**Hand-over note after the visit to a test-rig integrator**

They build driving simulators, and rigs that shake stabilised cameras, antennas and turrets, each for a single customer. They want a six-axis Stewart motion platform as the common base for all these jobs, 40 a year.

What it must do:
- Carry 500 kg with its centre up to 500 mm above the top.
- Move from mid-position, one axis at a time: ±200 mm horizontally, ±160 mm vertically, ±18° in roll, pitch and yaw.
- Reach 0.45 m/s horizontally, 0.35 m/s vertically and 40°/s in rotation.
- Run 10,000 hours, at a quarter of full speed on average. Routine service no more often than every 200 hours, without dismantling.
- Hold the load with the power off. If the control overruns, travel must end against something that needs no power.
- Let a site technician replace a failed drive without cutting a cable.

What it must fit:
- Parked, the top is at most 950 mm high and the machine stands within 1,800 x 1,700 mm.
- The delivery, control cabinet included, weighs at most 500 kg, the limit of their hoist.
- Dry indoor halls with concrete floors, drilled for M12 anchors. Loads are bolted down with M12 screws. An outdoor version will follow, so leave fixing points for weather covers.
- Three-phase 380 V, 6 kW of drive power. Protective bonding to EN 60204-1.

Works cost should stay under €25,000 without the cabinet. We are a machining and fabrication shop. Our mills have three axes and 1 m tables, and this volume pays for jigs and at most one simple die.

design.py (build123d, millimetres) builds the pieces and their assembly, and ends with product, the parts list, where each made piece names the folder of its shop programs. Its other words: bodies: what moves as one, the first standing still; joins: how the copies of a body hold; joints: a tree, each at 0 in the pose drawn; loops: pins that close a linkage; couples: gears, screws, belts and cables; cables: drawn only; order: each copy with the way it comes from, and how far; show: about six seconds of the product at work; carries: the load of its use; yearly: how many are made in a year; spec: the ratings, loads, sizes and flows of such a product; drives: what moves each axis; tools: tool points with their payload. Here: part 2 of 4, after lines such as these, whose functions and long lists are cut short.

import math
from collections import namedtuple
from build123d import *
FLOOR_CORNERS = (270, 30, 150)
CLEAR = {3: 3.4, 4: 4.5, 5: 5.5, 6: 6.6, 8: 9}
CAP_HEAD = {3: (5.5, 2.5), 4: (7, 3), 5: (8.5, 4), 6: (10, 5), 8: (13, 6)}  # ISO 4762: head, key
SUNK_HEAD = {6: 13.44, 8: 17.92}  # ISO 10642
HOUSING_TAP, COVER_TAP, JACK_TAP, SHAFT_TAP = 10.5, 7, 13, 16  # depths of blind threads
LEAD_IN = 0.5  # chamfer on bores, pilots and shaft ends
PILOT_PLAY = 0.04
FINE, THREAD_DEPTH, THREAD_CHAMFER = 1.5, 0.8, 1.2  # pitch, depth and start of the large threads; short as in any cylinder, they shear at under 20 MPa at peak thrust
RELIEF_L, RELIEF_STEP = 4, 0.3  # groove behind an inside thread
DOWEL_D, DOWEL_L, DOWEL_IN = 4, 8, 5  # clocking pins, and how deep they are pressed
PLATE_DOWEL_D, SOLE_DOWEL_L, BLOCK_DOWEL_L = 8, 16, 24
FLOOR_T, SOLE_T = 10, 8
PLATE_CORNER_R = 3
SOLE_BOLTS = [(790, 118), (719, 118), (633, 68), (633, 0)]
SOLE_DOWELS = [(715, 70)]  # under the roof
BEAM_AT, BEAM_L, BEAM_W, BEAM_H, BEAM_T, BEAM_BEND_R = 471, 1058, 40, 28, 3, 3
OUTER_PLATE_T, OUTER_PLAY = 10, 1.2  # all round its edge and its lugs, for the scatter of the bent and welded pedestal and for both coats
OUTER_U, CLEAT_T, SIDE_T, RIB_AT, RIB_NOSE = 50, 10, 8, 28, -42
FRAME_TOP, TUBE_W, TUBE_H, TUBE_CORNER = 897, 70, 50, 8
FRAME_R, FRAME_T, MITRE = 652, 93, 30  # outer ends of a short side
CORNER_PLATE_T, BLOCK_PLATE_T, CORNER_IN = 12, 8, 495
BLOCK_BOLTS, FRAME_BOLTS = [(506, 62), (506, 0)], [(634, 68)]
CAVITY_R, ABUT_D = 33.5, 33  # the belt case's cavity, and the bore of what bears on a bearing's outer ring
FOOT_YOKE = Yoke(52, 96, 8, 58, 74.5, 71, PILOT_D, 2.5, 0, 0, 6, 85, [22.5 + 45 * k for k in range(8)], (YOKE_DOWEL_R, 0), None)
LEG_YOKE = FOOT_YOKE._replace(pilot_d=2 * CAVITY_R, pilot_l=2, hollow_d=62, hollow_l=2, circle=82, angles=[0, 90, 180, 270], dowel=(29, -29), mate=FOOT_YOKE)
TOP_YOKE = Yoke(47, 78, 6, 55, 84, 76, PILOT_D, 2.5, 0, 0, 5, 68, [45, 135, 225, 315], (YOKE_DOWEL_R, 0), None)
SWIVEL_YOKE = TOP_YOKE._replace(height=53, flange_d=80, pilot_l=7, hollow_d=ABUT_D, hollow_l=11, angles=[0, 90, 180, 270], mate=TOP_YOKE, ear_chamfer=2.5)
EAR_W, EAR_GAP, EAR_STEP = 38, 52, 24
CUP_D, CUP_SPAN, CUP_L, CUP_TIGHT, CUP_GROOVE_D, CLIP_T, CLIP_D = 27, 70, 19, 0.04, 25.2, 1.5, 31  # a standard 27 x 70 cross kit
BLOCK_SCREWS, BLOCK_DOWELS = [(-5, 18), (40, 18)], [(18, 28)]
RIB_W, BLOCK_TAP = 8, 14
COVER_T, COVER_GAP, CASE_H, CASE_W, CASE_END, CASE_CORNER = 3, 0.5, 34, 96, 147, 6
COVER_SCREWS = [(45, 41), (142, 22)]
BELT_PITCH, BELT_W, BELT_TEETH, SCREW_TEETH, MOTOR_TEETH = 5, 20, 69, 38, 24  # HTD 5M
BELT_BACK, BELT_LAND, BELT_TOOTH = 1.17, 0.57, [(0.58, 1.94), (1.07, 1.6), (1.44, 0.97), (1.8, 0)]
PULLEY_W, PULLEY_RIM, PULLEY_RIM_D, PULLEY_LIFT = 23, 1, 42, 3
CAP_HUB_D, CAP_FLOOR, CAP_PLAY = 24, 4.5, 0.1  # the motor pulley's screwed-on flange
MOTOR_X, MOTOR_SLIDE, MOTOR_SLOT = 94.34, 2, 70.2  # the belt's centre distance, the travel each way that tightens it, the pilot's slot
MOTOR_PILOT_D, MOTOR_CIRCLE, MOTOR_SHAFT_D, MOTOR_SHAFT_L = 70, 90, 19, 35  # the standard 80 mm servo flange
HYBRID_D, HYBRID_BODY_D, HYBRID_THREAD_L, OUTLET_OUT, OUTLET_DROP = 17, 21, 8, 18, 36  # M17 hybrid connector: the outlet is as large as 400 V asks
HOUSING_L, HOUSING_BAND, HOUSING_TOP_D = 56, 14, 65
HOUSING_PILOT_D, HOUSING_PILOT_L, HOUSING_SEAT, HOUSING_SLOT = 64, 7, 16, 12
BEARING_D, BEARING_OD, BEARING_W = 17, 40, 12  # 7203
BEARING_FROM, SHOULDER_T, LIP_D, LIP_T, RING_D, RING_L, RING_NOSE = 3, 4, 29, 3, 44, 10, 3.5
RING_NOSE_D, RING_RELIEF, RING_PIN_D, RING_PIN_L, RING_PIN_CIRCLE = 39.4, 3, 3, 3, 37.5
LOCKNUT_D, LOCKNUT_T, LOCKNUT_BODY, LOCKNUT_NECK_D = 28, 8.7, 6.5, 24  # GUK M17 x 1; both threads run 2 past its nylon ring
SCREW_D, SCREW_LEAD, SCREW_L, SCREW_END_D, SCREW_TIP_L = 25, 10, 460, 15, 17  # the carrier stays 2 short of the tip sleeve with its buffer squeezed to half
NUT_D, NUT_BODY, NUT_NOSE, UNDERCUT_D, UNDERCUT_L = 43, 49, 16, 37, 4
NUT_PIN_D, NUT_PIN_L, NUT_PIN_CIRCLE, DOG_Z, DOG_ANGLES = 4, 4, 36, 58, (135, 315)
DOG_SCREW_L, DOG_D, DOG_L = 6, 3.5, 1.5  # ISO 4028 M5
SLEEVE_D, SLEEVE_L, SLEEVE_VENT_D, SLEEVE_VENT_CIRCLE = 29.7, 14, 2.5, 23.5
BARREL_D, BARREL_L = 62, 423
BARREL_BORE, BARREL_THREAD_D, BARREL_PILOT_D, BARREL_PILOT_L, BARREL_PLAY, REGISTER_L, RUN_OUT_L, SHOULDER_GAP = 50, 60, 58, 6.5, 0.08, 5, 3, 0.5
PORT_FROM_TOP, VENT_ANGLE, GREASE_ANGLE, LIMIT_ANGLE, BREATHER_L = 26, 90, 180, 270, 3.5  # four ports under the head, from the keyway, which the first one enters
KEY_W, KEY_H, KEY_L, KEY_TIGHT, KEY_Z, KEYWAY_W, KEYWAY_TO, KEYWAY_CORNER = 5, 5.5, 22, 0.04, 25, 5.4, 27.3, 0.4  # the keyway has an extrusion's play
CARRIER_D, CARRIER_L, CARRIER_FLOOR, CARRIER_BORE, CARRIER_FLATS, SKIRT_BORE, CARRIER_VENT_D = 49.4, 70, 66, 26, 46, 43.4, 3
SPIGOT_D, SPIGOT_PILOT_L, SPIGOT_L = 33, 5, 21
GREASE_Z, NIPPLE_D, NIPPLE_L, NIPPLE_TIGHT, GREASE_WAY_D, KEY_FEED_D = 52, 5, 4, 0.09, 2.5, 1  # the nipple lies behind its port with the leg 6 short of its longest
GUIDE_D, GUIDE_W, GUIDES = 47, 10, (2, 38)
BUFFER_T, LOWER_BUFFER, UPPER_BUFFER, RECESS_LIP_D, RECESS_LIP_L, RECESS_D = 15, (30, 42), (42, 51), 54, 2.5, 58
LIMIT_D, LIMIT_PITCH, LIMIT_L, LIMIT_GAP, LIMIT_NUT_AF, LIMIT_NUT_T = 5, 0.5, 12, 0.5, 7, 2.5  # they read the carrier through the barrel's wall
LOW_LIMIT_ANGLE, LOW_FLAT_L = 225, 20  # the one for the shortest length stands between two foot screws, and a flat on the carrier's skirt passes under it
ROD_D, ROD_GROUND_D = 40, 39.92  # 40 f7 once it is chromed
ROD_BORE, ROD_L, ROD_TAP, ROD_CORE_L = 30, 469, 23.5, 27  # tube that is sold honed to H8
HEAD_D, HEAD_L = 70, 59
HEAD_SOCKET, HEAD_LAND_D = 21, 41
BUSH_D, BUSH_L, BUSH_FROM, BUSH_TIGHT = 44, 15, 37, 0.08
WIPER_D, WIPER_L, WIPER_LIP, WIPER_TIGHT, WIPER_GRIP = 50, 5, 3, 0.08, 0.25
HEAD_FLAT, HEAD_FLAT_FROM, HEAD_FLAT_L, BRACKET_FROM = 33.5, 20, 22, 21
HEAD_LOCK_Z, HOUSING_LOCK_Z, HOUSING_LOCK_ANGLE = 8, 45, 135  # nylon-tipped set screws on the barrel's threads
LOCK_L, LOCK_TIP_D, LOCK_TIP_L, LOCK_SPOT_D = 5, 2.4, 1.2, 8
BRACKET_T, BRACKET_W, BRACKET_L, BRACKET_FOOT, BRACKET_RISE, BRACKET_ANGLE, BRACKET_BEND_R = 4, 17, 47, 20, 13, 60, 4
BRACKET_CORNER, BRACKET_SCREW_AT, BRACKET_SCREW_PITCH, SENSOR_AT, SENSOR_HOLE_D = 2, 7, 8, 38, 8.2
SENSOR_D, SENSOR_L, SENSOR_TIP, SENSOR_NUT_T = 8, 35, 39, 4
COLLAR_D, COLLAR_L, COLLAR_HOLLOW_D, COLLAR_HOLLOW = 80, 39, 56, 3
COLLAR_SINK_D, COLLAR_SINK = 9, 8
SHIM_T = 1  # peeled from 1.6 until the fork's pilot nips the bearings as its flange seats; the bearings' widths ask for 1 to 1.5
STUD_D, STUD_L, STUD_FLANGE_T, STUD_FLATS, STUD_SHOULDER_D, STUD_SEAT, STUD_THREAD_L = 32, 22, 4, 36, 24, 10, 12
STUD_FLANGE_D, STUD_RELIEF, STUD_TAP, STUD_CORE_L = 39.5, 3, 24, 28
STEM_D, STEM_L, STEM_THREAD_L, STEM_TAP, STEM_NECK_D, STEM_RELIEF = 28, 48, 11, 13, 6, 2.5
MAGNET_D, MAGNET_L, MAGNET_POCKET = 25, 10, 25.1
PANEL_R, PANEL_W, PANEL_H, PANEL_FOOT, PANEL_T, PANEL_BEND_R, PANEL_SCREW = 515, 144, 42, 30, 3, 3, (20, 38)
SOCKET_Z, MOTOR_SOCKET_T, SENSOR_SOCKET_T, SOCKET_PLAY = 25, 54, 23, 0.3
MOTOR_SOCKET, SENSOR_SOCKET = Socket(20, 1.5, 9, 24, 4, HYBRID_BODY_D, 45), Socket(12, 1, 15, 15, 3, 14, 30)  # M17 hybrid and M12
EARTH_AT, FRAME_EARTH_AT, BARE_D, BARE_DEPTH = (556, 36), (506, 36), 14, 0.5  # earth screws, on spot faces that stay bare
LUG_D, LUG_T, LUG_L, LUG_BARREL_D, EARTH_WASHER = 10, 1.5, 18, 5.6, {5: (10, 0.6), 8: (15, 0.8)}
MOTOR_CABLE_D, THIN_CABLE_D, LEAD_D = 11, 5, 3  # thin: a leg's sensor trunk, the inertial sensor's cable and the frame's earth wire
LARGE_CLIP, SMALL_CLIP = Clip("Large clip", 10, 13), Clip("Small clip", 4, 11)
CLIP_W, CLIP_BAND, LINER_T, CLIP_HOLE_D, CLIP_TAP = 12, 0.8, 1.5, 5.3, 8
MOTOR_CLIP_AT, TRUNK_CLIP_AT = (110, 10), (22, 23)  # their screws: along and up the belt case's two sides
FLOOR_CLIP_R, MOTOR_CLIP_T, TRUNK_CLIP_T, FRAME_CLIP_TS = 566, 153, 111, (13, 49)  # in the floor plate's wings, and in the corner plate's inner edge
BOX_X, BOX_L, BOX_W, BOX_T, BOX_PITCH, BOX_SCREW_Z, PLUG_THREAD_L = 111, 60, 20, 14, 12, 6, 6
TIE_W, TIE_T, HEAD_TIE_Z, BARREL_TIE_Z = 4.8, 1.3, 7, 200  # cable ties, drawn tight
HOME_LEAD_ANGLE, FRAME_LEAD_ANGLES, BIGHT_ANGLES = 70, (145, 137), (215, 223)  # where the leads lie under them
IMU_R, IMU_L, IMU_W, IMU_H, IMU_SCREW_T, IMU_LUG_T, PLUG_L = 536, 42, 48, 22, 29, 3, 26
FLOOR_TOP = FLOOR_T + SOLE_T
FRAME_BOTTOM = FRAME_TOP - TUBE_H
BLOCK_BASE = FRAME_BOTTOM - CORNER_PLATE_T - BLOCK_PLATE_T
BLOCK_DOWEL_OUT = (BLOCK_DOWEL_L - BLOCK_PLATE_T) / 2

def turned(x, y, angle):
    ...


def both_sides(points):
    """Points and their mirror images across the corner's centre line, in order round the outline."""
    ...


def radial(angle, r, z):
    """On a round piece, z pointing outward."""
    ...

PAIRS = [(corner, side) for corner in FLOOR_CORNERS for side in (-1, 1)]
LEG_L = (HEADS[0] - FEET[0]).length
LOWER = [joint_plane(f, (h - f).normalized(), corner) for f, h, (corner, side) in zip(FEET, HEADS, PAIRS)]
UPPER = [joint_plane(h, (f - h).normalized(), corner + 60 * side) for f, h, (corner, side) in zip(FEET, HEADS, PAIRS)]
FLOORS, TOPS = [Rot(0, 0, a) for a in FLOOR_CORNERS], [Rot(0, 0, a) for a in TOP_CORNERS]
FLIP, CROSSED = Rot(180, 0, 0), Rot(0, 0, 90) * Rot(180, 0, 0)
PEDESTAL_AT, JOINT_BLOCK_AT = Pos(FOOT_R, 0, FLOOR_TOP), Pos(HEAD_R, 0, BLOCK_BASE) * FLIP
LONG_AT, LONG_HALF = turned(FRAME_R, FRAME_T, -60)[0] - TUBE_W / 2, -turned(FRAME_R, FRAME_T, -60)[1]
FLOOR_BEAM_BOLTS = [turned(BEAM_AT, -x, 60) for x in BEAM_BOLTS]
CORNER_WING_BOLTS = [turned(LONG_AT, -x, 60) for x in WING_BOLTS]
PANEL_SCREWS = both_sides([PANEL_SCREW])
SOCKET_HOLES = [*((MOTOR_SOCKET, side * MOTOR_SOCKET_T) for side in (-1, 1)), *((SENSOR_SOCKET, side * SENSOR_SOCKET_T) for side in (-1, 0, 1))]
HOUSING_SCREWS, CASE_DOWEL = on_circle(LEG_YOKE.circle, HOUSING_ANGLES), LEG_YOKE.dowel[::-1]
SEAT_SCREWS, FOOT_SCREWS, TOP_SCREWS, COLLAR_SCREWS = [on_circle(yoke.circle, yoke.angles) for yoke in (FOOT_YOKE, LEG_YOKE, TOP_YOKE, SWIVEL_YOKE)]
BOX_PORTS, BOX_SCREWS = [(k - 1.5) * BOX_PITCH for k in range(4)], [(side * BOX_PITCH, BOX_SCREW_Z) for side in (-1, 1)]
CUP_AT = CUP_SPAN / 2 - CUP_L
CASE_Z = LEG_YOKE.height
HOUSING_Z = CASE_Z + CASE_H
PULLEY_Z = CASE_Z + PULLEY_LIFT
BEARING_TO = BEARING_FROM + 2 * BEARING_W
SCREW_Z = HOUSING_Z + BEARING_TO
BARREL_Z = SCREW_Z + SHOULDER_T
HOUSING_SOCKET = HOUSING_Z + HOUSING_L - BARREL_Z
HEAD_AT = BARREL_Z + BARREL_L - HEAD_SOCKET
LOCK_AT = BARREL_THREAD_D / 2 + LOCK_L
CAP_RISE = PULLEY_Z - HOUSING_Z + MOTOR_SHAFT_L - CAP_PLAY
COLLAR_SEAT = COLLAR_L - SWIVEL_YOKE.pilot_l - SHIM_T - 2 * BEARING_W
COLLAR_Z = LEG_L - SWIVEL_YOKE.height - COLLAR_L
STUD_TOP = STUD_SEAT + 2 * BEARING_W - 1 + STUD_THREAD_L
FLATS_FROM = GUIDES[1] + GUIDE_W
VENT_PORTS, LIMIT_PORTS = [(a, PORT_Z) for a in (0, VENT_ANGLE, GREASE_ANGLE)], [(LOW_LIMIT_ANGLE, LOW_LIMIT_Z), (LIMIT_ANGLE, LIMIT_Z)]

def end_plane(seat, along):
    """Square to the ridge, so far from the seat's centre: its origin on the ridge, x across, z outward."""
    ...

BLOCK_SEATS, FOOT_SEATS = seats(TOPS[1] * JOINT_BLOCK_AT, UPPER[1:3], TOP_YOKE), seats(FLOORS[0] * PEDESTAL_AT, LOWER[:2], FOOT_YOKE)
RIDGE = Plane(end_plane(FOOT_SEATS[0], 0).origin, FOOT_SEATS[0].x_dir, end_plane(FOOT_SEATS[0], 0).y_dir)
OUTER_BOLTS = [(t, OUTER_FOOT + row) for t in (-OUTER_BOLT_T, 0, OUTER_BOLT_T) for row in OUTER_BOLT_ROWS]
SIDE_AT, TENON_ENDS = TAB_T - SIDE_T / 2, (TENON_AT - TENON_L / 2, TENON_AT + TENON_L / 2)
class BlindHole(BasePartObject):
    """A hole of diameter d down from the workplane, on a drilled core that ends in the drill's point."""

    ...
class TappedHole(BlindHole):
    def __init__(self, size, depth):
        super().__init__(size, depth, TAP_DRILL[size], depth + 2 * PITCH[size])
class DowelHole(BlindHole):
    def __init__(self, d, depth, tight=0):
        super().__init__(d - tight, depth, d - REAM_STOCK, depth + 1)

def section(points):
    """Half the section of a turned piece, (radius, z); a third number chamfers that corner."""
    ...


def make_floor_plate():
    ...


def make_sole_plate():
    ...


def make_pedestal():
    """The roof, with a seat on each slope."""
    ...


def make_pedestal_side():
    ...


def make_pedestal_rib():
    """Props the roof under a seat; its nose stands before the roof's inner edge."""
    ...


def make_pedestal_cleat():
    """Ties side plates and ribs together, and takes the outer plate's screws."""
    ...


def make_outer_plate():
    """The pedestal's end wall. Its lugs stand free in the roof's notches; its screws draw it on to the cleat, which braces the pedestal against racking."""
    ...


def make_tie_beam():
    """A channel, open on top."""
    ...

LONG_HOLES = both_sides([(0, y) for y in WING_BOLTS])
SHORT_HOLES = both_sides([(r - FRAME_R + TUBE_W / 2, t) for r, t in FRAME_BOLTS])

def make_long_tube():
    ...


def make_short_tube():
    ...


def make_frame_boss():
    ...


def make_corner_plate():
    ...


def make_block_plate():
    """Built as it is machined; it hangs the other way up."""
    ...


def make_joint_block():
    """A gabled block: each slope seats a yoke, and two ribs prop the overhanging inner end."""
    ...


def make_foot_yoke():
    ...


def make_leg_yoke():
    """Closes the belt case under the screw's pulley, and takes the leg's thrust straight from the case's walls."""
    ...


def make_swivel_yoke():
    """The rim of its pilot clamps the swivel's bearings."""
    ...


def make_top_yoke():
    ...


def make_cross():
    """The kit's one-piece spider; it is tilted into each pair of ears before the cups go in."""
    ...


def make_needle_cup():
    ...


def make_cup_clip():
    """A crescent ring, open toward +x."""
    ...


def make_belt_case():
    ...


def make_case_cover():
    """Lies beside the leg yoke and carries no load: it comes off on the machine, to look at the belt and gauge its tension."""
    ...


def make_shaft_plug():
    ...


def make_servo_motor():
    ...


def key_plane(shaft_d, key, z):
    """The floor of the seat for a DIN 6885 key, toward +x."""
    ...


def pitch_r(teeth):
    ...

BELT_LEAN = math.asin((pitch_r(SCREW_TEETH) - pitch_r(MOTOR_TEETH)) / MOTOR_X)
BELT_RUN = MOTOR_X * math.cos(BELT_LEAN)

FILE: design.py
def belt_point(s, h):
    """s along the belt, clockwise from where it leaves the screw's pulley, and h outside its pitch line."""
    big, small, a = pitch_r(SCREW_TEETH), pitch_r(MOTOR_TEETH), BELT_LEAN
    wrap = small * (math.pi - 2 * a)
    if s < BELT_RUN:
        return (big + h) * math.sin(a) + s * math.cos(a), (big + h) * math.cos(a) - s * math.sin(a)
    if s < BELT_RUN + wrap:
        t = math.pi / 2 - a - (s - BELT_RUN) / small
        return MOTOR_X + (small + h) * math.cos(t), (small + h) * math.sin(t)
    s -= BELT_RUN + wrap
    if s < BELT_RUN:
        return MOTOR_X + (small + h) * math.sin(a) - s * math.cos(a), -(small + h) * math.cos(a) - s * math.sin(a)
    t = a - math.pi / 2 - (s - BELT_RUN) / big
    return (big + h) * math.cos(t), (big + h) * math.sin(t)


def make_belt():
    tooth = [(side * u, -BELT_LAND - depth) for side, half in ((-1, BELT_TOOTH[::-1]), (1, BELT_TOOTH)) for u, depth in half]
    with BuildPart() as belt:
        with BuildSketch():
            with BuildLine():
                (x1, y1), (x2, y2) = belt_point(0, BELT_BACK), belt_point(BELT_RUN, BELT_BACK)
                Line((x1, y1), (x2, y2))
                ThreePointArc((x2, y2), (MOTOR_X + pitch_r(MOTOR_TEETH) + BELT_BACK, 0), (x2, -y2))
                Line((x2, -y2), (x1, -y1))
                ThreePointArc((x1, -y1), (-pitch_r(SCREW_TEETH) - BELT_BACK, 0), (x1, y1))
            make_face()
            inside = [belt_point((k + 0.5) * BELT_PITCH + u, h) for k in range(BELT_TEETH) for u, h in tooth]
            Polygon(*reversed(inside), align=None, mode=Mode.SUBTRACT)
        extrude(amount=BELT_W / 2, both=True)
    return belt.part


def pulley(teeth, bore, key, x, meshed, flanged):
    """meshed: a tooth of the belt that lies on this pulley."""
    tip = pitch_r(teeth) - BELT_LAND - 0.02
    tx, ty = belt_point((meshed + 0.5) * BELT_PITCH, 0)
    with BuildPart() as wheel:
        with BuildSketch():
            Circle(tip)
            with PolarLocations(tip, teeth, math.degrees(math.atan2(ty, tx - x))):
                Polygon((0.3, -1.95), (0.3, 1.95), (-1, 1.5), (-1.7, 1.1), (-2.16, 0.5), (-2.16, -0.5), (-1.7, -1.1), (-1, -1.5), align=None, mode=Mode.SUBTRACT)
        extrude(amount=PULLEY_W)
        if flanged:
            with Locations((0, 0, PULLEY_W - PULLEY_RIM / 2)):
                Cylinder(PULLEY_RIM_D / 2, PULLEY_RIM)
        Hole(bore / 2)
        Box(bore / 2 + key / 2 - 0.2, key, PULLEY_W, align=(Align.MIN, Align.CENTER, Align.MIN), mode=Mode.SUBTRACT)
        with Locations(Pos(0, tip, PULLEY_W / 2) * Rot(-90, 0, 0)):  # M5
            Hole(5 / 2, tip)
    return wheel.part


def make_screw_pulley():
    return pulley(SCREW_TEETH, SCREW_END_D, 5, 0, BELT_TEETH - 9, False)


def make_motor_pulley():
    return pulley(MOTOR_TEETH, MOTOR_SHAFT_D, 6, MOTOR_X, 24, True)


def make_pulley_flange():
    """The motor pulley's outer flange. It is screwed to the shaft's end once the belt has been slid on."""
    bore, hub, rim = (MOTOR_SHAFT_D + CAP_PLAY) / 2, CAP_HUB_D / 2, PULLEY_RIM_D / 2
    with BuildPart() as flange:
        revolve(section([(0, -CAP_FLOOR), (hub, -CAP_FLOOR, LEAD_IN), (hub, CAP_RISE - PULLEY_RIM), (rim, CAP_RISE - PULLEY_RIM), (rim, CAP_RISE, 0.3),
                         (bore, CAP_RISE, 0.3), (bore, 0), (0, 0)]), Axis.Z)
        with Locations(Pos(0, 0, -CAP_FLOOR) * FLIP):
            CounterSinkHole(CLEAR[6] / 2, SUNK_HEAD[6] / 2, CAP_FLOOR, 90)
    return flange.part


# ---------------------------------------------------------------- cylinder
def barrel_socket(depth):
    """(radius, depth) from the mouth of a socket for the barrel to its seat: room for the thread's run-out, thread, relief, register."""
    thread, clear, register = BARREL_THREAD_D / 2, BARREL_THREAD_D / 2 + RELIEF_STEP, BARREL_PILOT_D / 2
    relief = depth - REGISTER_L
    return [(clear, 0, LEAD_IN), (clear, RUN_OUT_L), (thread, RUN_OUT_L), (thread, relief - RELIEF_L), (clear, relief - RELIEF_L), (clear, relief), (register, relief, LEAD_IN), (register, depth)]


def make_bearing_housing():
    pilot, ring, seat = (HOUSING_PILOT_D - PILOT_PLAY) / 2, RING_D / 2, BEARING_OD / 2
    floor = HOUSING_L - HOUSING_SOCKET
    with BuildPart() as housing:
        revolve(section([(ring, -HOUSING_PILOT_L, LEAD_IN), (pilot, -HOUSING_PILOT_L, LEAD_IN), (pilot, 0), (CASE_W / 2, 0, LEAD_IN), (CASE_W / 2, HOUSING_BAND),
                         (HOUSING_TOP_D / 2, HOUSING_L), *((r, HOUSING_L - depth, *edge) for r, depth, *edge in barrel_socket(HOUSING_SOCKET)),
                         (LIP_D / 2, floor), (LIP_D / 2, floor - LIP_T), (ABUT_D / 2, floor - LIP_T), (ABUT_D / 2, BEARING_TO), (seat, BEARING_TO), (seat, BEARING_FROM, LEAD_IN),
                         (ring + RELIEF_STEP, BEARING_FROM), (ring + RELIEF_STEP, BEARING_FROM - RING_RELIEF), (ring, BEARING_FROM - RING_RELIEF)]), Axis.Z)
        with BuildSketch(Plane.XY.offset(HOUSING_SEAT)), PolarLocations(LEG_YOKE.circle / 2 + HOUSING_SLOT / 2, 4):  # slots for the screw heads
            SlotCenterToCenter(HOUSING_SLOT, HOUSING_SLOT)
        extrude(amount=HOUSING_L, mode=Mode.SUBTRACT)
        with Locations(*FOOT_SCREWS):
            Hole(CLEAR[6] / 2)
        with Locations(FLIP), Locations(*HOUSING_SCREWS):
            TappedHole(5, HOUSING_TAP)
        with Locations(Rot(0, 0, HOUSING_LOCK_ANGLE) * Pos(CASE_W / 2, 0, HOUSING_LOCK_Z) * Rot(0, 90, 0)):  # M5, on a spot face
            CounterBoreHole(5 / 2, LOCK_SPOT_D / 2, CASE_W / 2 - LOCK_AT, CASE_W / 2)
    return housing.part


def make_bearing_ring():
    """Clamps the outer rings of the screw's bearings and carries the leg's thrust; a pin spanner turns it, and thread lock keeps it."""
    nose = RING_NOSE_D / 2
    with BuildPart() as ring:
        revolve(section([(ABUT_D / 2, 0), (RING_D / 2, 0, 1), (RING_D / 2, RING_L - RING_NOSE, 1), (nose, RING_L - RING_NOSE), (nose, RING_L, 0.3), (ABUT_D / 2, RING_L)]), Axis.Z)
        with Locations(FLIP), PolarLocations(RING_PIN_CIRCLE / 2, 4):
            BlindHole(RING_PIN_D, RING_PIN_L)
    return ring.part


def make_bearing_inner():
    with BuildPart() as ring:
        revolve(section([(BEARING_D / 2, 0, 0.6), (13, 0), (13, BEARING_W), (BEARING_D / 2, BEARING_W, 0.6)]), Axis.Z)
    return ring.part


def make_bearing_outer():
    """With its balls and seals."""
    with BuildPart() as ring:
        revolve(section([(13.02, 0.6), (16, 0.6), (16, 0), (BEARING_OD / 2, 0, 0.6), (BEARING_OD / 2, BEARING_W, 0.6), (16, BEARING_W), (16, BEARING_W - 0.6), (13.02, BEARING_W - 0.6)]), Axis.Z)
    return ring.part


def make_locknut():
    """Its neck is rolled over a nylon ring, which grips the thread."""
    neck = LOCKNUT_NECK_D / 2
    with BuildPart() as nut:
        revolve(section([(BEARING_D / 2, 0), (neck, 0), (LOCKNUT_D / 2, 1.2), (LOCKNUT_D / 2, LOCKNUT_BODY), (neck, LOCKNUT_BODY), (neck, LOCKNUT_T, 1), (BEARING_D / 2, LOCKNUT_T)]), Axis.Z)
        with PolarLocations(LOCKNUT_D / 2, 4):
            Box(3.8, 4, 3 * LOCKNUT_T, mode=Mode.SUBTRACT)
    return nut.part


def make_ball_screw():
    end, seat, journal = PULLEY_Z - SCREW_Z, PULLEY_Z + PULLEY_W - SCREW_Z, SCREW_END_D / 2
    groove = SCREW_L + SLEEVE_L
    with BuildPart() as screw:
        revolve(section([(0, end), (journal, end, LEAD_IN), (journal, seat), (BEARING_D / 2, seat, 0.3), (BEARING_D / 2, 0), (SCREW_D / 2, 0, 0.5), (SCREW_D / 2, SCREW_L, 1.2),
                         (journal, SCREW_L), (journal, groove), (7.15, groove), (7.15, groove + 1.1), (journal, groove + 1.1),
                         (journal, SCREW_L + SCREW_TIP_L, LEAD_IN), (0, SCREW_L + SCREW_TIP_L)]), Axis.Z)
        with BuildSketch(key_plane(SCREW_END_D, 5, end + PULLEY_W / 2)):
            SlotOverall(20, 5)
        extrude(amount=5, mode=Mode.SUBTRACT)
    return screw.part


def make_ball_nut():
    """Its lubrication hole opens in the undercut of its nose, which leads the grease round to it."""
    bore, undercut = SCREW_D / 2 + 0.03, NUT_BODY + UNDERCUT_L
    with BuildPart() as nut:
        revolve(section([(bore, 0), (NUT_D / 2, 0, 0.8), (NUT_D / 2, NUT_BODY), (UNDERCUT_D / 2, NUT_BODY), (UNDERCUT_D / 2, undercut), (ROD_D / 2, undercut),
                         (ROD_D / 2, NUT_BODY + NUT_NOSE, 1), (bore, NUT_BODY + NUT_NOSE)]), Axis.Z)
        with Locations(radial(0, NUT_D / 2, NUT_BODY + UNDERCUT_L / 2)):
            Hole(GREASE_WAY_D / 2, NUT_D / 2)
        with Locations(FLIP), PolarLocations(NUT_PIN_CIRCLE / 2, 4):
            BlindHole(NUT_PIN_D, NUT_PIN_L)
        with Locations(*[radial(a, ROD_D / 2, DOG_Z) for a in DOG_ANGLES]):
            Hole(DOG_D / 2, DOG_L)
    return nut.part


def make_nut_carrier():
    """Couples nut and rod, guides them in the barrel, and leads grease from its nipple to the nut and the keyway."""
    out, groove, nose, relief = CARRIER_D / 2, GUIDE_D / 2, ROD_D / 2, CARRIER_FLOOR - STUD_RELIEF
    thread, neck, pilot = STUD_D / 2, STUD_D / 2 - THREAD_CHAMFER, (SPIGOT_D - PILOT_PLAY) / 2
    grooves = [p for z in GUIDES for p in ((out, z), (groove, z), (groove, z + GUIDE_W), (out, z + GUIDE_W))]
    spigot = [(pilot, 0), (pilot, SPIGOT_PILOT_L), (neck, SPIGOT_PILOT_L), (neck, SPIGOT_PILOT_L + STUD_RELIEF), (thread, SPIGOT_PILOT_L + STUD_RELIEF),
              (thread, SPIGOT_L, THREAD_CHAMFER), (CARRIER_BORE / 2, SPIGOT_L)]
    with BuildPart() as carrier:
        revolve(section([(SKIRT_BORE / 2, 0, LEAD_IN), (out, 0, LEAD_IN), *grooves, (out, CARRIER_L, LEAD_IN), *((r, CARRIER_L + z, *edge) for r, z, *edge in spigot),
                         (CARRIER_BORE / 2, CARRIER_FLOOR), (nose + RELIEF_STEP, CARRIER_FLOOR), (nose + RELIEF_STEP, relief), (nose, relief),
                         (nose, NUT_BODY), (SKIRT_BORE / 2, NUT_BODY)]), Axis.Z)
        with BuildSketch(Plane((0, 0, KEY_Z), (0, 0, 1), (1, 0, 0))):
            SlotOverall(KEY_L, KEY_W)
        extrude(amount=out, mode=Mode.SUBTRACT)
        with Locations(*[Rot(0, 0, a) * Pos(CARRIER_FLATS / 2, 0, FLATS_FROM) for a in (VENT_ANGLE, LIMIT_ANGLE)]):  # for a spanner and the upper limit sensor
            Box(5, CARRIER_D, CARRIER_L - FLATS_FROM, align=(Align.MIN, Align.CENTER, Align.MIN), mode=Mode.SUBTRACT)
        with Locations(Rot(0, 0, LOW_LIMIT_ANGLE) * Pos(groove, 0, 0)):
            Box(5, CARRIER_D, LOW_FLAT_L, align=(Align.MIN, Align.CENTER, Align.MIN), mode=Mode.SUBTRACT)
        with Locations(*[radial(a, out, CARRIER_FLOOR - CARRIER_VENT_D / 2) for a in (VENT_ANGLE, LIMIT_ANGLE)]):  # the rod's hollow breathes into the barrel
            Hole(CARRIER_VENT_D / 2, out / 4)
        with Locations(radial(GREASE_ANGLE, out, GREASE_Z)):
            CounterBoreHole(GREASE_WAY_D / 2, NIPPLE_D / 2, NIPPLE_L, out / 4)
        with Locations(radial(0, out, GREASE_Z)):
            Hole(KEY_FEED_D / 2, out / 4)
        with Locations(*[radial(a, out, DOG_Z) for a in DOG_ANGLES]):  # M5
            Hole(5 / 2, out / 4)
    return carrier.part


def make_grease_nipple():
    """A flush funnel with a ball check, for a needle nozzle."""
    out, top = (NIPPLE_D + NIPPLE_TIGHT) / 2, NIPPLE_L - 0.3
    with BuildPart() as nipple:
        revolve(section([(0.6, 0), (out, 0, 0.3), (out, top), (out - 0.6, top), (0.6, top - 1.3)]), Axis.Z)
    return nipple.part


def make_guide_key():
    """Stands on the nut, in a slot of the carrier; it slides in the barrel's keyway and keeps the nut from turning."""
    with BuildPart() as key:
        with BuildSketch():
            SlotOverall(KEY_L + KEY_TIGHT, KEY_W + KEY_TIGHT)
        extrude(amount=KEY_H)
    return key.part


def make_guide_ring():
    with BuildPart() as ring:
        Cylinder(BARREL_BORE / 2 - 0.04, GUIDE_W - 0.2)
        Hole(GUIDE_D / 2)
        Box(BARREL_BORE, 1.5, GUIDE_W, align=(Align.MAX, Align.CENTER, Align.CENTER), mode=Mode.SUBTRACT)
    return ring.part


def make_tip_sleeve():
    """Keeps the screw's free end from whipping. The screw sags less than the play, so it runs clear in the rod's honed bore; the holes pass the air."""
    bore = SCREW_END_D / 2
    with BuildPart() as sleeve:
        revolve(section([(bore, 0), (SLEEVE_D / 2, 0, 1), (SLEEVE_D / 2, SLEEVE_L, 1), (bore, SLEEVE_L, LEAD_IN)]), Axis.Z)
        with PolarLocations(SLEEVE_VENT_CIRCLE / 2, 6):
            Hole(SLEEVE_VENT_D / 2)
    return sleeve.part


def make_circlip():
    with BuildPart() as clip:
        with BuildSketch():
            with Locations((0, 0.4)):
                Circle(8.9)
            with Locations((0, -8.4)):
                RectangleRounded(9, 4.4, 1)
            Circle(7.15, mode=Mode.SUBTRACT)
            Rectangle(2.6, 15, align=(Align.CENTER, Align.MAX), mode=Mode.SUBTRACT)
            with Locations((-2.9, -8.9), (2.9, -8.9)):
                Circle(0.85, mode=Mode.SUBTRACT)
        extrude(amount=1)
    return clip.part


def buffer(bore, d):
    with BuildPart() as ring:
        with BuildSketch():
            Circle(d / 2)
            Circle(bore / 2, mode=Mode.SUBTRACT)
        extrude(amount=BUFFER_T)
    return ring.part


def make_lower_buffer():
    return buffer(*LOWER_BUFFER)


def make_upper_buffer():
    return buffer(*UPPER_BUFFER)


def barrel_end(socket):
    """(radius, distance from the end) of a pilot and its thread, both turned true to the bore."""
    pilot, thread, shoulder = (BARREL_PILOT_D - BARREL_PLAY) / 2, BARREL_THREAD_D / 2, socket + SHOULDER_GAP
    return [(BARREL_BORE / 2, 0, 1), (pilot, 0, LEAD_IN), (pilot, BARREL_PILOT_L), (thread, BARREL_PILOT_L + 1), (thread, shoulder), (BARREL_D / 2, shoulder)]


def barrel_profile(bore):
    """The extruded section, with the keyway in it."""
    with BuildSketch() as profile:
        Circle(BARREL_D / 2)
        Circle(bore / 2, mode=Mode.SUBTRACT)
        RectangleRounded(KEYWAY_TO, KEYWAY_W, KEYWAY_CORNER, align=(Align.MIN, Align.CENTER), mode=Mode.SUBTRACT)
    return profile.sketch


def make_barrel():
    """An aluminium profile tube, hard anodised inside, with a pilot and a thread on each end."""
    profile = barrel_profile(BARREL_BORE)
    with BuildPart() as barrel:
        extrude(profile, BARREL_L)
        revolve(section([*barrel_end(HOUSING_SOCKET), *((r, BARREL_L - z, *edge) for r, z, *edge in reversed(barrel_end(HEAD_SOCKET)))]), Axis.Z, mode=Mode.INTERSECT)
        with Locations(*[radial(a, BARREL_D / 2, z - BARREL_Z) for a, z in VENT_PORTS + LIMIT_PORTS]):  # M5
            Hole(5 / 2, 8)
    return barrel.part


def make_breather():
    """One of a leg's three also shuts the grease port, over the motor; it comes out for the grease gun every 250 hours."""
    with BuildPart() as vent:
        Cylinder(5 / 2, BREATHER_L, align=(Align.CENTER, Align.CENTER, Align.MAX))
        Box(0.8, 5, 2, mode=Mode.SUBTRACT)
    return vent.part


def make_limit_sensor():
    """At either end a flat and a ring groove of the carrier pass out of its range; it switches on the land between the rings, and stays on however far the buffer gives."""
    with BuildPart() as sensor:
        revolve(section([(0, 0), (LIMIT_D / 2, 0, 0.3), (LIMIT_D / 2, LIMIT_L, LEAD_IN), (0, LIMIT_L)]), Axis.Z)
    return sensor.part


def make_rod():
    out, bore, thread, core = ROD_GROUND_D / 2, ROD_BORE / 2, STUD_D / 2, STUD_D / 2 - THREAD_DEPTH
    with BuildPart() as rod:
        revolve(section([(bore, ROD_CORE_L), (core, ROD_CORE_L), (core, ROD_TAP), (thread, ROD_TAP), (thread, SPIGOT_PILOT_L + LEAD_IN), (SPIGOT_D / 2, SPIGOT_PILOT_L),
                         (SPIGOT_D / 2, 0, LEAD_IN), (out, 0, LEAD_IN), (out, ROD_L, 1), (thread, ROD_L, LEAD_IN), (thread, ROD_L - STUD_TAP), (core, ROD_L - STUD_TAP), (core, ROD_L - STUD_CORE_L), (bore, ROD_L - STUD_CORE_L)]), Axis.Z)
    return rod.part


BRACKET_SCREWS = [(BRACKET_SCREW_AT, side * BRACKET_SCREW_PITCH / 2) for side in (-1, 1)]
BRACKET_AT = Plane((0, HEAD_FLAT, BRACKET_FROM), (0, 0, 1), (0, 1, 0)).location  # on the head


def make_head():
    bush, land, lip = BUSH_D / 2, HEAD_LAND_D / 2, HEAD_SOCKET + RECESS_LIP_L
    with BuildPart() as head:
        revolve(section([(HEAD_D / 2, 0, 1), (HEAD_D / 2, HEAD_L, 1), (WIPER_D / 2, HEAD_L, LEAD_IN), (WIPER_D / 2, HEAD_L - WIPER_L),
                         (land, HEAD_L - WIPER_L), (land, BUSH_FROM + BUSH_L), (bush, BUSH_FROM + BUSH_L), (bush, BUSH_FROM, LEAD_IN),
                         (RECESS_D / 2, BUSH_FROM), (RECESS_D / 2, lip), (RECESS_LIP_D / 2, lip), (RECESS_LIP_D / 2, HEAD_SOCKET), *reversed(barrel_socket(HEAD_SOCKET))]), Axis.Z)
        with Locations((0, HEAD_FLAT, HEAD_FLAT_FROM)):
            Box(HEAD_D, 5, HEAD_FLAT_L, align=(Align.CENTER, Align.MIN, Align.MIN), mode=Mode.SUBTRACT)
        with Locations(BRACKET_AT), Locations(*BRACKET_SCREWS):  # M3
            Hole(3 / 2, 6)
        with Locations(Pos(0, HEAD_D / 2, HEAD_LOCK_Z) * Rot(-90, 0, 0)):  # M5
            Hole(5 / 2, 8)
    return head.part


def make_rod_bush():
    out = (BUSH_D + BUSH_TIGHT) / 2
    with BuildPart() as bush:
        revolve(section([(ROD_D / 2, 0, 0.3), (out, 0), (out, BUSH_L, 0.6), (ROD_D / 2, BUSH_L, 0.3)]), Axis.Z)
    return bush.part


def make_wiper():
    lip, out, top = ROD_GROUND_D / 2 - WIPER_GRIP, (WIPER_D + WIPER_TIGHT) / 2, WIPER_L + WIPER_LIP
    with BuildPart() as wiper:
        revolve(section([(lip + 1, 0), (out, 0, 0.6), (out, WIPER_L), (lip + 3, WIPER_L), (lip + 1.2, top), (lip, top), (lip + 1, WIPER_L - 1)]), Axis.Z)
    return wiper.part


def make_sensor_bracket():
    run, lap = BRACKET_RISE / math.tan(math.radians(BRACKET_ANGLE)), BRACKET_T * math.tan(math.radians(BRACKET_ANGLE / 2))
    outside = [(BRACKET_FOOT, 0), (BRACKET_FOOT + run - lap, BRACKET_RISE + BRACKET_T)]
    inside = [(BRACKET_FOOT + run, BRACKET_RISE), (BRACKET_FOOT - lap, BRACKET_T)]
    with BuildPart() as bracket:
        with BuildSketch(Plane.XZ) as side:
            Polygon((0, 0), outside[0], inside[0], (BRACKET_L, BRACKET_RISE), (BRACKET_L, BRACKET_RISE + BRACKET_T), outside[1], inside[1], (0, BRACKET_T), align=None)
            for corners, radius in ((outside, BRACKET_BEND_R + BRACKET_T), (inside, BRACKET_BEND_R)):
                fillet([side.vertices().sort_by_distance((*c, 0))[0] for c in corners], radius)
        extrude(amount=BRACKET_W / 2, both=True)
        fillet([e for group in (0, -1) for e in bracket.edges().filter_by(Axis.Z).group_by(Axis.X)[group]], BRACKET_CORNER)
        with Locations(*BRACKET_SCREWS):
            Hole(CLEAR[3] / 2)
        with Locations((SENSOR_AT, 0)):
            Hole(SENSOR_HOLE_D / 2)
    return bracket.part

def make_home_sensor():
    with BuildPart() as sensor:
        revolve(section([(0, 0), (SENSOR_D / 2, 0, 0.4), (SENSOR_D / 2, SENSOR_L - 8), (3, SENSOR_L), (0, SENSOR_L)]), Axis.Z)
    return sensor.part


def make_rod_stud():
    """Closes the rod and carries the swivel's bearings."""
    thread, neck, flange = STUD_D / 2, STUD_D / 2 - THREAD_CHAMFER, STUD_FLANGE_D / 2
    with BuildPart() as stud:
        revolve(section([(0, -STUD_L), (thread, -STUD_L, THREAD_CHAMFER), (thread, -STUD_RELIEF), (neck, -STUD_RELIEF), (neck, 0), (flange, 0), (flange, STUD_FLANGE_T, LEAD_IN),
                         (STUD_SHOULDER_D / 2, STUD_FLANGE_T), (STUD_SHOULDER_D / 2, STUD_SEAT), (BEARING_D / 2, STUD_SEAT), (BEARING_D / 2, STUD_TOP, 0.8), (0, STUD_TOP)]), Axis.Z)
        with PolarLocations(STUD_FLATS / 2, 2):
            Box(5, ROD_D, STUD_FLANGE_T, align=(Align.MIN, Align.CENTER, Align.MIN), mode=Mode.SUBTRACT)
        with Locations(Pos(0, 0, -STUD_L) * FLIP):
            TappedHole(8, STEM_TAP)
    return stud.part


def make_magnet_stem():
    """Beside the steel head and screw, the magnet's field along the home sensor passes 1 mT about 12 before the leg's shortest length. It is 1.4 mT or more with the leg parked
    and rises from there on, and it stays under 0.6 mT from 20 out. The sensor's bracket and nuts are not magnetic. The magnet stays 3 from the screw with the buffer squeezed to half."""
    with BuildPart() as stem:
        revolve(section([(0, MAGNET_L - STEM_L), (MAGNET_POCKET / 2, MAGNET_L - STEM_L), (MAGNET_POCKET / 2, -STEM_L), (STEM_D / 2, -STEM_L, LEAD_IN), (STEM_D / 2, 0, LEAD_IN),
                         (STEM_NECK_D / 2, 0), (STEM_NECK_D / 2, STEM_RELIEF), (4, STEM_RELIEF), (4, STEM_THREAD_L, 1), (0, STEM_THREAD_L)]), Axis.Z)
    return stem.part


def make_collar():
    """The swivel's housing: it lets the upper fork twist on the keyed rod."""
    seat = BEARING_OD / 2
    with BuildPart() as collar:
        revolve(section([(COLLAR_HOLLOW_D / 2, 0), (COLLAR_D / 2, 0, 1), (COLLAR_D / 2, COLLAR_L, LEAD_IN), (seat, COLLAR_L, LEAD_IN), (seat, COLLAR_SEAT),
                         (ABUT_D / 2, COLLAR_SEAT), (ABUT_D / 2, COLLAR_HOLLOW), (COLLAR_HOLLOW_D / 2, COLLAR_HOLLOW)]), Axis.Z)
        with Locations((0, 0, COLLAR_L)):
            with Locations(SWIVEL_YOKE.dowel):
                DowelHole(DOWEL_D, DOWEL_L - DOWEL_IN + 1)
        with Locations(FLIP), Locations(*COLLAR_SCREWS):
            CounterBoreHole(CLEAR[5] / 2, COLLAR_SINK_D / 2, COLLAR_SINK)
    return collar.part


# ---------------------------------------------------------------- electrics
def make_socket_bracket():
    """An angle whose foot points outward, along x."""
    with BuildPart() as bracket:
        with BuildSketch(Plane.XZ) as side:
            Polygon((0, 0), (PANEL_FOOT, 0), (PANEL_FOOT, PANEL_T), (PANEL_T, PANEL_T), (PANEL_T, PANEL_H), (0, PANEL_H), align=None)
            for corner, radius in ((0, PANEL_BEND_R + PANEL_T), (PANEL_T, PANEL_BEND_R)):
                fillet(side.vertices().sort_by_distance((corner, corner, 0))[0], radius)
        extrude(amount=PANEL_W / 2, both=True)
        fillet([*bracket.edges().filter_by(Axis.Z).group_by(Axis.X)[-1], *bracket.edges().filter_by(Axis.X).group_by(Axis.Z)[-1]], PLATE_CORNER_R)
        with Locations(*PANEL_SCREWS):
            Hole(CLEAR[5] / 2)
        for socket, t in SOCKET_HOLES:
            with Locations(Pos(0, t, SOCKET_Z) * Rot(0, 90, 0)):
                Hole((socket.thread_d + SOCKET_PLAY) / 2)
    return bracket.part


def panel_socket(socket, mouth_d, mouth_l):
    """On the end of its cable, which leaves toward -z. It seats on z = 0, and the cabinet's plug comes from +z."""
    body, end = socket.body_d / 2, socket.thread_l + mouth_l
    mouth = [(mouth_d / 2, socket.thread_l), (mouth_d / 2, end, LEAD_IN)] if mouth_l else []
    with BuildPart() as part:
        revolve(section([(0, -socket.body_l), (body, -socket.body_l, 2), (body, 0), (socket.thread_d / 2, 0), (socket.thread_d / 2, socket.thread_l, LEAD_IN), *mouth, (0, end)]), Axis.Z)
        with BuildSketch():
            RegularPolygon(socket.flats / 2, 6, major_radius=False)
        extrude(amount=-socket.nut_t)
        with BuildSketch(Plane.XY.offset(end)):  # keyed
            Circle(mouth_d / 2 - 1.5)
            with Locations((mouth_d / 2 - 1.5, 0)):
                Rectangle(2, 1.5, mode=Mode.SUBTRACT)
        extrude(amount=-7, mode=Mode.SUBTRACT)
    return part.part


def make_base_socket():
    return panel_socket(MOTOR_SOCKET, HYBRID_D, HYBRID_THREAD_L + 2)


def make_sensor_socket():
    return panel_socket(SENSOR_SOCKET, SENSOR_SOCKET.thread_d, 0)


def make_inertial_sensor():
    with BuildPart() as imu:
        with BuildSketch():
            RectangleRounded(IMU_L, IMU_W, 4)
        extrude(amount=IMU_H)
        with BuildSketch():
            SlotCenterToCenter(2 * IMU_SCREW_T, 12, rotation=90)
        extrude(amount=IMU_LUG_T)
        with Locations((0, -IMU_SCREW_T), (0, IMU_SCREW_T)):
            Hole(CLEAR[4] / 2)
        with Locations(Pos(-IMU_L / 2, 0, IMU_H / 2) * Rot(0, -90, 0)):  # M8 socket
            Cylinder(4, PLUG_THREAD_L, align=(Align.CENTER, Align.CENTER, Align.MIN))
    return imu.part


def make_cable_plug():
    """Its coupling nut goes over an M8 outlet."""
    with BuildPart() as plug:
        revolve(section([(4, 0), (5, 0), (5, 16), (3, PLUG_L), (0, PLUG_L), (0, PLUG_THREAD_L), (4, PLUG_THREAD_L)]), Axis.Z)
    return plug.part


def make_sensor_plug():
    """Its threaded ring goes into a socket of the sensor box."""
    with BuildPart() as plug:
        revolve(section([(0, 0.5 - PLUG_THREAD_L), (4, 0.5 - PLUG_THREAD_L, LEAD_IN), (4, 0), (5, 0), (5, 16), (2.5, PLUG_L), (0, PLUG_L)]), Axis.Z)
    return plug.part


def make_sensor_box():
    """Its back lies on y = 0; its sockets look up, the spare one capped, and its outlet toward -x."""
    with BuildPart() as box:
        Box(BOX_L, BOX_T, BOX_W, align=(Align.CENTER, Align.MIN, Align.MIN))
        fillet(box.edges().filter_by(Axis.Y), 2)
        with Locations((0, BOX_T / 2, BOX_W)):
            with Locations(*[(x, 0) for x in BOX_PORTS[:3]]):
                Hole(4, PLUG_THREAD_L)
            with Locations((BOX_PORTS[3], 0)):
                Cylinder(5, 3, align=(Align.CENTER, Align.CENTER, Align.MIN))
        with Locations(Pos(-BOX_L / 2, BOX_T / 2, BOX_W / 2) * Rot(0, -90, 0)):
            Cylinder(4, PLUG_THREAD_L, align=(Align.CENTER, Align.CENTER, Align.MIN))
        with Locations(*[Pos(x, BOX_T, z) * Rot(-90, 0, 0) for x, z in BOX_SCREWS]):
            Hole(CLEAR[4] / 2)
    return box.part


def gripped(clip, along=0):
    """A point on the axis of a clip's cable, from the clip's screw; the cable runs along y."""
    return Pos(clip.reach, along, clip.d / 2 + LINER_T + CLIP_BAND)


def cable_clip(clip):
    """The steel band with its rubber lining; the screw draws its two legs together."""
    with BuildPart() as band:
        with BuildSketch(Plane.XZ):
            with Locations((-CLIP_W / 2, 0)):
                Rectangle(clip.reach + CLIP_W / 2, 2 * CLIP_BAND, align=Align.MIN)
            with Locations((clip.reach, gripped(clip).position.Z)):
                Circle(clip.d / 2 + LINER_T + CLIP_BAND)
                Circle(clip.d / 2, mode=Mode.SUBTRACT)
        extrude(amount=CLIP_W / 2, both=True)
        fillet(band.edges().filter_by(Axis.Z).group_by(Axis.X)[0], 0.4 * CLIP_W)
        Hole(CLIP_HOLE_D / 2)
    return band.part


def make_earth_lug():
    """Its wire leaves along +y."""
    with BuildPart() as lug:
        with BuildSketch():
            Circle(LUG_D / 2)
            Rectangle(LUG_BARREL_D - 1, LUG_L / 2, align=(Align.CENTER, Align.MIN))
            Circle(5.3 / 2, mode=Mode.SUBTRACT)
        extrude(amount=LUG_T)
        with BuildSketch(Plane.XZ.offset(-LUG_L)), Locations((0, LUG_BARREL_D / 2 + 0.1)):
            Circle(LUG_BARREL_D / 2)
        extrude(amount=LUG_L / 2 + 1)
    return lug.part


def cable_tie(d, *leads):
    """Drawn tight round a piece of that diameter and the leads on it: (angle, diameter)."""
    with BuildPart() as tie:
        with BuildSketch():
            for grow, mode in ((TIE_T, Mode.ADD), (0, Mode.SUBTRACT)):
                Circle(d / 2 + grow, mode=mode)
                for angle, lead in leads:
                    big, small, apart = d / 2 + grow, lead / 2 + grow, (d + lead) / 2
                    lean = math.degrees(math.acos((big - small) / apart))
                    with Locations(Rot(0, 0, angle)):
                        Polygon(*both_sides([(turned(small, 0, lean)[0] + apart, turned(small, 0, lean)[1]), turned(big, 0, lean)]), align=None, mode=mode)
                        with Locations((apart, 0)):
                            Circle(small, mode=mode)
        extrude(amount=TIE_W / 2, both=True)
        with Locations((d / 2 + TIE_T / 2, 0)):  # the ratchet head
            Box(4, 8, 8, align=(Align.MIN, Align.CENTER, Align.CENTER))
    return tie.part


# ---------------------------------------------------------------- standard parts
def hex_socket(z, across, depth):
    return Solid.extrude(Face(Wire.make_polygon([(*turned(across / math.sqrt(3), 0, 60 * k), z) for k in range(6)])), (0, 0, -depth))


def cap_screw(d, length):
    head, key = CAP_HEAD[d]
    with BuildPart() as screw:
        revolve(section([(0, -length), (d / 2, -length, min(0.12 * d, 0.6)), (d / 2, 0), (head / 2, 0), (head / 2, d, d / 10), (0, d)]), Axis.Z)
        add(hex_socket(d, key, 0.55 * d), mode=Mode.SUBTRACT)
    return screw.part


def sunk_screw(d, length):
    head = SUNK_HEAD[d] / 2
    with BuildPart() as screw:
        revolve(section([(0, -length), (d / 2, -length, 0.6), (d / 2, d / 2 - head), (head, 0), (0, 0)]), Axis.Z)
        add(hex_socket(0, CAP_HEAD[d][1] - 1, 0.44 * d), mode=Mode.SUBTRACT)
    return screw.part


def set_screw(length, tip_d=0, tip_l=0):
    point = [(tip_d / 2, -length), (tip_d / 2, tip_l - length), (2.5, tip_l - length, 0.4)] if tip_l else [(2.5, -length, 0.6)]
    with BuildPart() as screw:
        revolve(section([(0, -length), *point, (2.5, 0), (0, 0)]), Axis.Z)
        add(hex_socket(0, 2.5, 2), mode=Mode.SUBTRACT)
    return screw.part


def dowel(d, length):
    with BuildPart() as pin:
        revolve(section([(0, 0), (d / 2, 0, 0.3), (d / 2, length, 0.3), (0, length)]), Axis.Z)
    return pin.part


def parallel_key(size):
    with BuildPart() as key:
        with BuildSketch():
            SlotOverall(20, size)
        extrude(amount=size)
    return key.part


def thin_nut(d, flats, thickness):
    with BuildPart() as nut:
        with BuildSketch():
            RegularPolygon(flats / 2, 6, major_radius=False, rotation=30)
            Circle(d / 2, mode=Mode.SUBTRACT)
        extrude(amount=thickness)
    return nut.part


def earth_washer(d):
    """Its teeth, which bite through the coat, are drawn flat."""
    out, thickness = EARTH_WASHER[d]
    with BuildPart() as washer:
        Cylinder(out / 2, thickness, align=(Align.CENTER, Align.CENTER, Align.MIN))
        Hole(d / 2 + 0.2)
    return washer.part


def make_shim():
    with BuildPart() as shim:
        Cylinder((BEARING_OD - 0.2) / 2, SHIM_T, align=(Align.CENTER, Align.CENTER, Align.MIN))
        Hole(ABUT_D / 2)
    return shim.part


def make_magnet():
    with BuildPart() as magnet:
        Cylinder(MAGNET_D / 2, MAGNET_L, align=(Align.CENTER, Align.CENTER, Align.MIN))
    return magnet.part


# ---------------------------------------------------------------- assembly
def at(z, x=0, y=0):
    return Pos(x, y, z)


def copies(piece, frames, *places):
    """The piece at each place, in each frame."""
    return [frame * place * piece for frame in frames for place in places or [Location()]]


def spots(points, z=0, turn=Location()):
    return [Pos(x, y, z) * turn for x, y in points]


def yoke_dowel(yoke):
    return at(DOWEL_IN - DOWEL_L - yoke.height, *yoke.dowel)


LEGS, ENDS = [plane.location for plane in LOWER], [plane.location for plane in UPPER]
JOINTS = LEGS + ENDS
ARMS = [Rot(0, 0, a) * turn for a, turn in ((0, Location()), (180, Location()), (90, FLIP), (270, FLIP))]  # the fixed yoke's two, then the leg's
BEAMS = [Rot(0, 0, a - 30) * Pos(0, BEAM_AT, FLOOR_T) for a in FLOOR_CORNERS]
ROOF_AT, OUTER_AT = PEDESTAL_AT * RIDGE.location, PEDESTAL_AT * end_plane(FOOT_SEATS[0], OUTER_U).location
SIDES, RIBS = [[ROOF_AT * Pos(0, side * t + thickness / 2, 0) * Rot(90, 0, 0) for side in (-1, 1)] for t, thickness in ((SIDE_AT, SIDE_T), (RIB_AT, RIB_W))]
LONG_TUBE, SHORT_TUBE = Rot(0, 0, 60) * at(FRAME_TOP - TUBE_H / 2, LONG_AT), at(FRAME_TOP - TUBE_H / 2, FRAME_R - TUBE_W / 2)
BLOCK_PLATE_AT = at(FRAME_BOTTOM - CORNER_PLATE_T) * FLIP
MOTOR_AT = at(HOUSING_Z, MOTOR_X)
BRACKET = at(HEAD_AT) * BRACKET_AT
IMU, PANELS = TOPS[0] * Pos(IMU_R, 0, FRAME_BOTTOM), [floor * Pos(PANEL_R, 0, FLOOR_T) for floor in FLOORS]
MOTOR_SOCKETS, SENSOR_SOCKETS = [[panel * Pos(PANEL_T, side * t, SOCKET_Z) * Rot(0, -90, 0) for panel in PANELS for side in (-1, 1)] for t in (MOTOR_SOCKET_T, SENSOR_SOCKET_T)]
SENSOR_SOCKETS.append(PANELS[0] * Pos(PANEL_T, 0, SOCKET_Z) * Rot(0, -90, 0))
# The frame's bonding wire has a screw of its own at each end; the other three take the cabinet's earth leads
BONDS = [FLOORS[0] * Pos(EARTH_AT[0], -EARTH_AT[1], FLOOR_T - BARE_DEPTH) * Rot(0, 0, -90), TOPS[0] * Pos(*FRAME_EARTH_AT, FRAME_BOTTOM - BARE_DEPTH) * Rot(0, 0, 90)]
EARTHS, WASHER_T = [floor * Pos(*EARTH_AT, FLOOR_T - BARE_DEPTH) for floor in FLOORS], EARTH_WASHER[5][1]
PANEL_FIXINGS = [panel * spot for panel in PANELS for spot in spots(PANEL_SCREWS, PANEL_T)]
IMU_PLUG = IMU * Pos(-IMU_L / 2, 0, IMU_H / 2) * Rot(0, -90, 0)
BOX = Pos(BOX_X, CASE_W / 2, CASE_Z)
SENSOR_PLUGS, TRUNK_PLUG = [BOX * Pos(x, BOX_T / 2, BOX_W) for x in BOX_PORTS[:3]], BOX * Pos(-BOX_L / 2, BOX_T / 2, BOX_W / 2) * Rot(0, -90, 0)
MOTOR_CLIP, TRUNK_CLIP = [Plane((x, side * CASE_W / 2, CASE_Z + z), toward, (0, side, 0)).location for (x, z), side, toward in ((MOTOR_CLIP_AT, -1, (1, 0, 1)), (TRUNK_CLIP_AT, 1, (0, 0, -1)))]
MOTOR_FLOOR_CLIPS, TRUNK_FLOOR_CLIPS = [[Rot(0, 0, corner) * Pos(FLOOR_CLIP_R, side * t, FLOOR_T) * Rot(0, 0, -90 * side) for corner, side in PAIRS] for t in (MOTOR_CLIP_T, TRUNK_CLIP_T)]
FRAME_CLIPS = [Plane((CORNER_IN, t, FRAME_BOTTOM - CORNER_PLATE_T / 2), (0, 1, 0), (-1, 0, 0)).location for t in FRAME_CLIP_TS]
TRUNK_SIZES = [LARGE_CLIP] + [SMALL_CLIP] * 5  # on leg 1 the frame's two cables run with the trunk
CLIPS = [(clip, body, place) for k, leg in enumerate(LEGS) for clip, upper, lower in ((LARGE_CLIP, MOTOR_CLIP, MOTOR_FLOOR_CLIPS[k]), (TRUNK_SIZES[k], TRUNK_CLIP, TRUNK_FLOOR_CLIPS[k]))
         for body, place in ((f"barrel {k + 1}", leg * upper), ("base", lower))] + [(SMALL_CLIP, "platform", TOPS[0] * place) for place in FRAME_CLIPS]
LARGE_CLIPS, SMALL_CLIPS = [[place for clip, _, place in CLIPS if clip == size] for size in (LARGE_CLIP, SMALL_CLIP)]
HOME_LEAD, LIMIT_LEAD = (HOME_LEAD_ANGLE, LEAD_D), (LIMIT_ANGLE - 180, LEAD_D)
FRAME_LEADS, BIGHTS = [[(angle, THIN_CABLE_D) for angle in angles] for angles in (FRAME_LEAD_ANGLES, BIGHT_ANGLES)]
PULLEY_MID, HALF_TURN = PULLEY_Z + PULLEY_W / 2, Rot(0, 0, 180)
SCREW_BEARINGS = [at(HOUSING_Z + BEARING_FROM + k * BEARING_W) for k in range(2)]
SWIVEL_BEARINGS = [at(COLLAR_Z + COLLAR_SEAT + k * BEARING_W) for k in range(2)]

if __name__ == "__main__":
    assembly = Compound(children=[
        *copies(make_floor_plate(), FLOORS),  # Floor plate
        *copies(make_sole_plate(), FLOORS, at(FLOOR_T)),  # Sole plate
        *copies(make_pedestal(), FLOORS, ROOF_AT),  # Pedestal
        *copies(make_pedestal_side(), FLOORS, *SIDES),  # Pedestal side
        *copies(make_pedestal_rib(), FLOORS, *RIBS),  # Pedestal rib
        *copies(make_pedestal_cleat(), FLOORS, OUTER_AT * at(-CLEAT_T)),  # Pedestal cleat
        *copies(make_outer_plate(), FLOORS, OUTER_AT),  # Outer plate
        *copies(make_tie_beam(), BEAMS),  # Tie beam
        *copies(cap_screw(8, 16), FLOORS, *spots(both_sides(SOLE_BOLTS), FLOOR_TOP)),  # Sole screw
        *copies(dowel(PLATE_DOWEL_D, SOLE_DOWEL_L), FLOORS, *spots(both_sides(SOLE_DOWELS), (FLOOR_TOP - SOLE_DOWEL_L) / 2)),  # Sole dowel
        *copies(cap_screw(8, 20), [f * OUTER_AT for f in FLOORS], *spots(OUTER_BOLTS, OUTER_PLATE_T)),  # Outer plate screw
        *copies(earth_washer(8), FLOORS, *spots(both_sides(FLOOR_BEAM_BOLTS), FLOOR_T + BEAM_T)),  # Beam washer
        *copies(cap_screw(8, 12), FLOORS, *spots(both_sides(FLOOR_BEAM_BOLTS), FLOOR_T + BEAM_T + EARTH_WASHER[8][1])),  # Beam screw
        *copies(make_long_tube(), TOPS, LONG_TUBE),  # Long tube
        *copies(make_short_tube(), TOPS, SHORT_TUBE),  # Short tube
        *copies(make_frame_boss(), TOPS, *[tube * spot for tube, holes in ((LONG_TUBE, LONG_HOLES), (SHORT_TUBE, SHORT_HOLES)) for spot in spots(holes, -TUBE_H / 2)]),  # Frame boss
        *copies(make_corner_plate(), TOPS, at(FRAME_BOTTOM - CORNER_PLATE_T)),  # Corner plate
        *copies(make_block_plate(), TOPS, BLOCK_PLATE_AT),  # Block plate
        *copies(make_joint_block(), TOPS, JOINT_BLOCK_AT),  # Joint block
        *copies(sunk_screw(8, 25), TOPS, *spots(both_sides(CORNER_WING_BOLTS), FRAME_BOTTOM - CORNER_PLATE_T, FLIP)),  # Wing screw
        *copies(cap_screw(8, 16), TOPS, *spots(both_sides(BLOCK_BOLTS), BLOCK_BASE, FLIP)),  # Block plate screw
        *copies(cap_screw(8, 30), TOPS, *spots(both_sides(FRAME_BOLTS), BLOCK_BASE, FLIP)),  # Frame screw
        *copies(sunk_screw(8, 20), [t * JOINT_BLOCK_AT for t in TOPS], *spots(both_sides(BLOCK_SCREWS), -BLOCK_PLATE_T, FLIP)),  # Joint block screw
        *copies(dowel(PLATE_DOWEL_D, BLOCK_DOWEL_L), [t * JOINT_BLOCK_AT for t in TOPS], *spots(both_sides(BLOCK_DOWELS), BLOCK_DOWEL_OUT - BLOCK_DOWEL_L)),  # Joint block dowel
        *copies(make_foot_yoke(), LEGS),  # Foot yoke
        *copies(make_leg_yoke(), LEGS, CROSSED),  # Leg yoke
        *copies(make_top_yoke(), ENDS),  # Top yoke
        *copies(make_swivel_yoke(), ENDS, CROSSED),  # Swivel yoke
        *copies(make_cross(), JOINTS),  # Cross
        *copies(make_needle_cup(), JOINTS, *[arm * radial(0, CUP_AT, 0) for arm in ARMS]),  # Needle cup
        *copies(make_cup_clip(), JOINTS, *[arm * radial(0, EAR_GAP / 2 - CLIP_T, 0) for arm in ARMS]),  # Cup clip
        *copies(cap_screw(6, 16), LEGS, *spots(SEAT_SCREWS, FOOT_YOKE.flange_t - FOOT_YOKE.height)),  # Seat screw
        *copies(cap_screw(6, 60), LEGS, *spots(FOOT_SCREWS, HOUSING_Z + HOUSING_SEAT)),  # Foot screw
        *copies(cap_screw(5, 12), ENDS, *spots(TOP_SCREWS, TOP_YOKE.flange_t - TOP_YOKE.height)),  # Top yoke screw
        *copies(cap_screw(5, 40), [e * CROSSED for e in ENDS], *spots(COLLAR_SCREWS, COLLAR_Z + COLLAR_SINK - LEG_L, FLIP)),  # Collar screw
        *copies(dowel(DOWEL_D, DOWEL_L), LEGS, yoke_dowel(FOOT_YOKE), CROSSED * yoke_dowel(LEG_YOKE)),  # Foot dowel
        *copies(dowel(DOWEL_D, DOWEL_L), ENDS, yoke_dowel(TOP_YOKE), CROSSED * yoke_dowel(SWIVEL_YOKE)),  # Top dowel
        *copies(make_case_cover(), LEGS, at(CASE_Z - COVER_T)),  # Case cover
        *copies(make_belt_case(), LEGS, at(CASE_Z)),  # Belt case
        *copies(cap_screw(4, 8), LEGS, *spots(both_sides(COVER_SCREWS), CASE_Z - COVER_T, FLIP)),  # Cover screw
        *copies(make_shaft_plug(), LEGS, at(CASE_Z - COVER_T, MOTOR_X)),  # Shaft plug
        *copies(make_servo_motor(), LEGS, MOTOR_AT),  # Servo motor
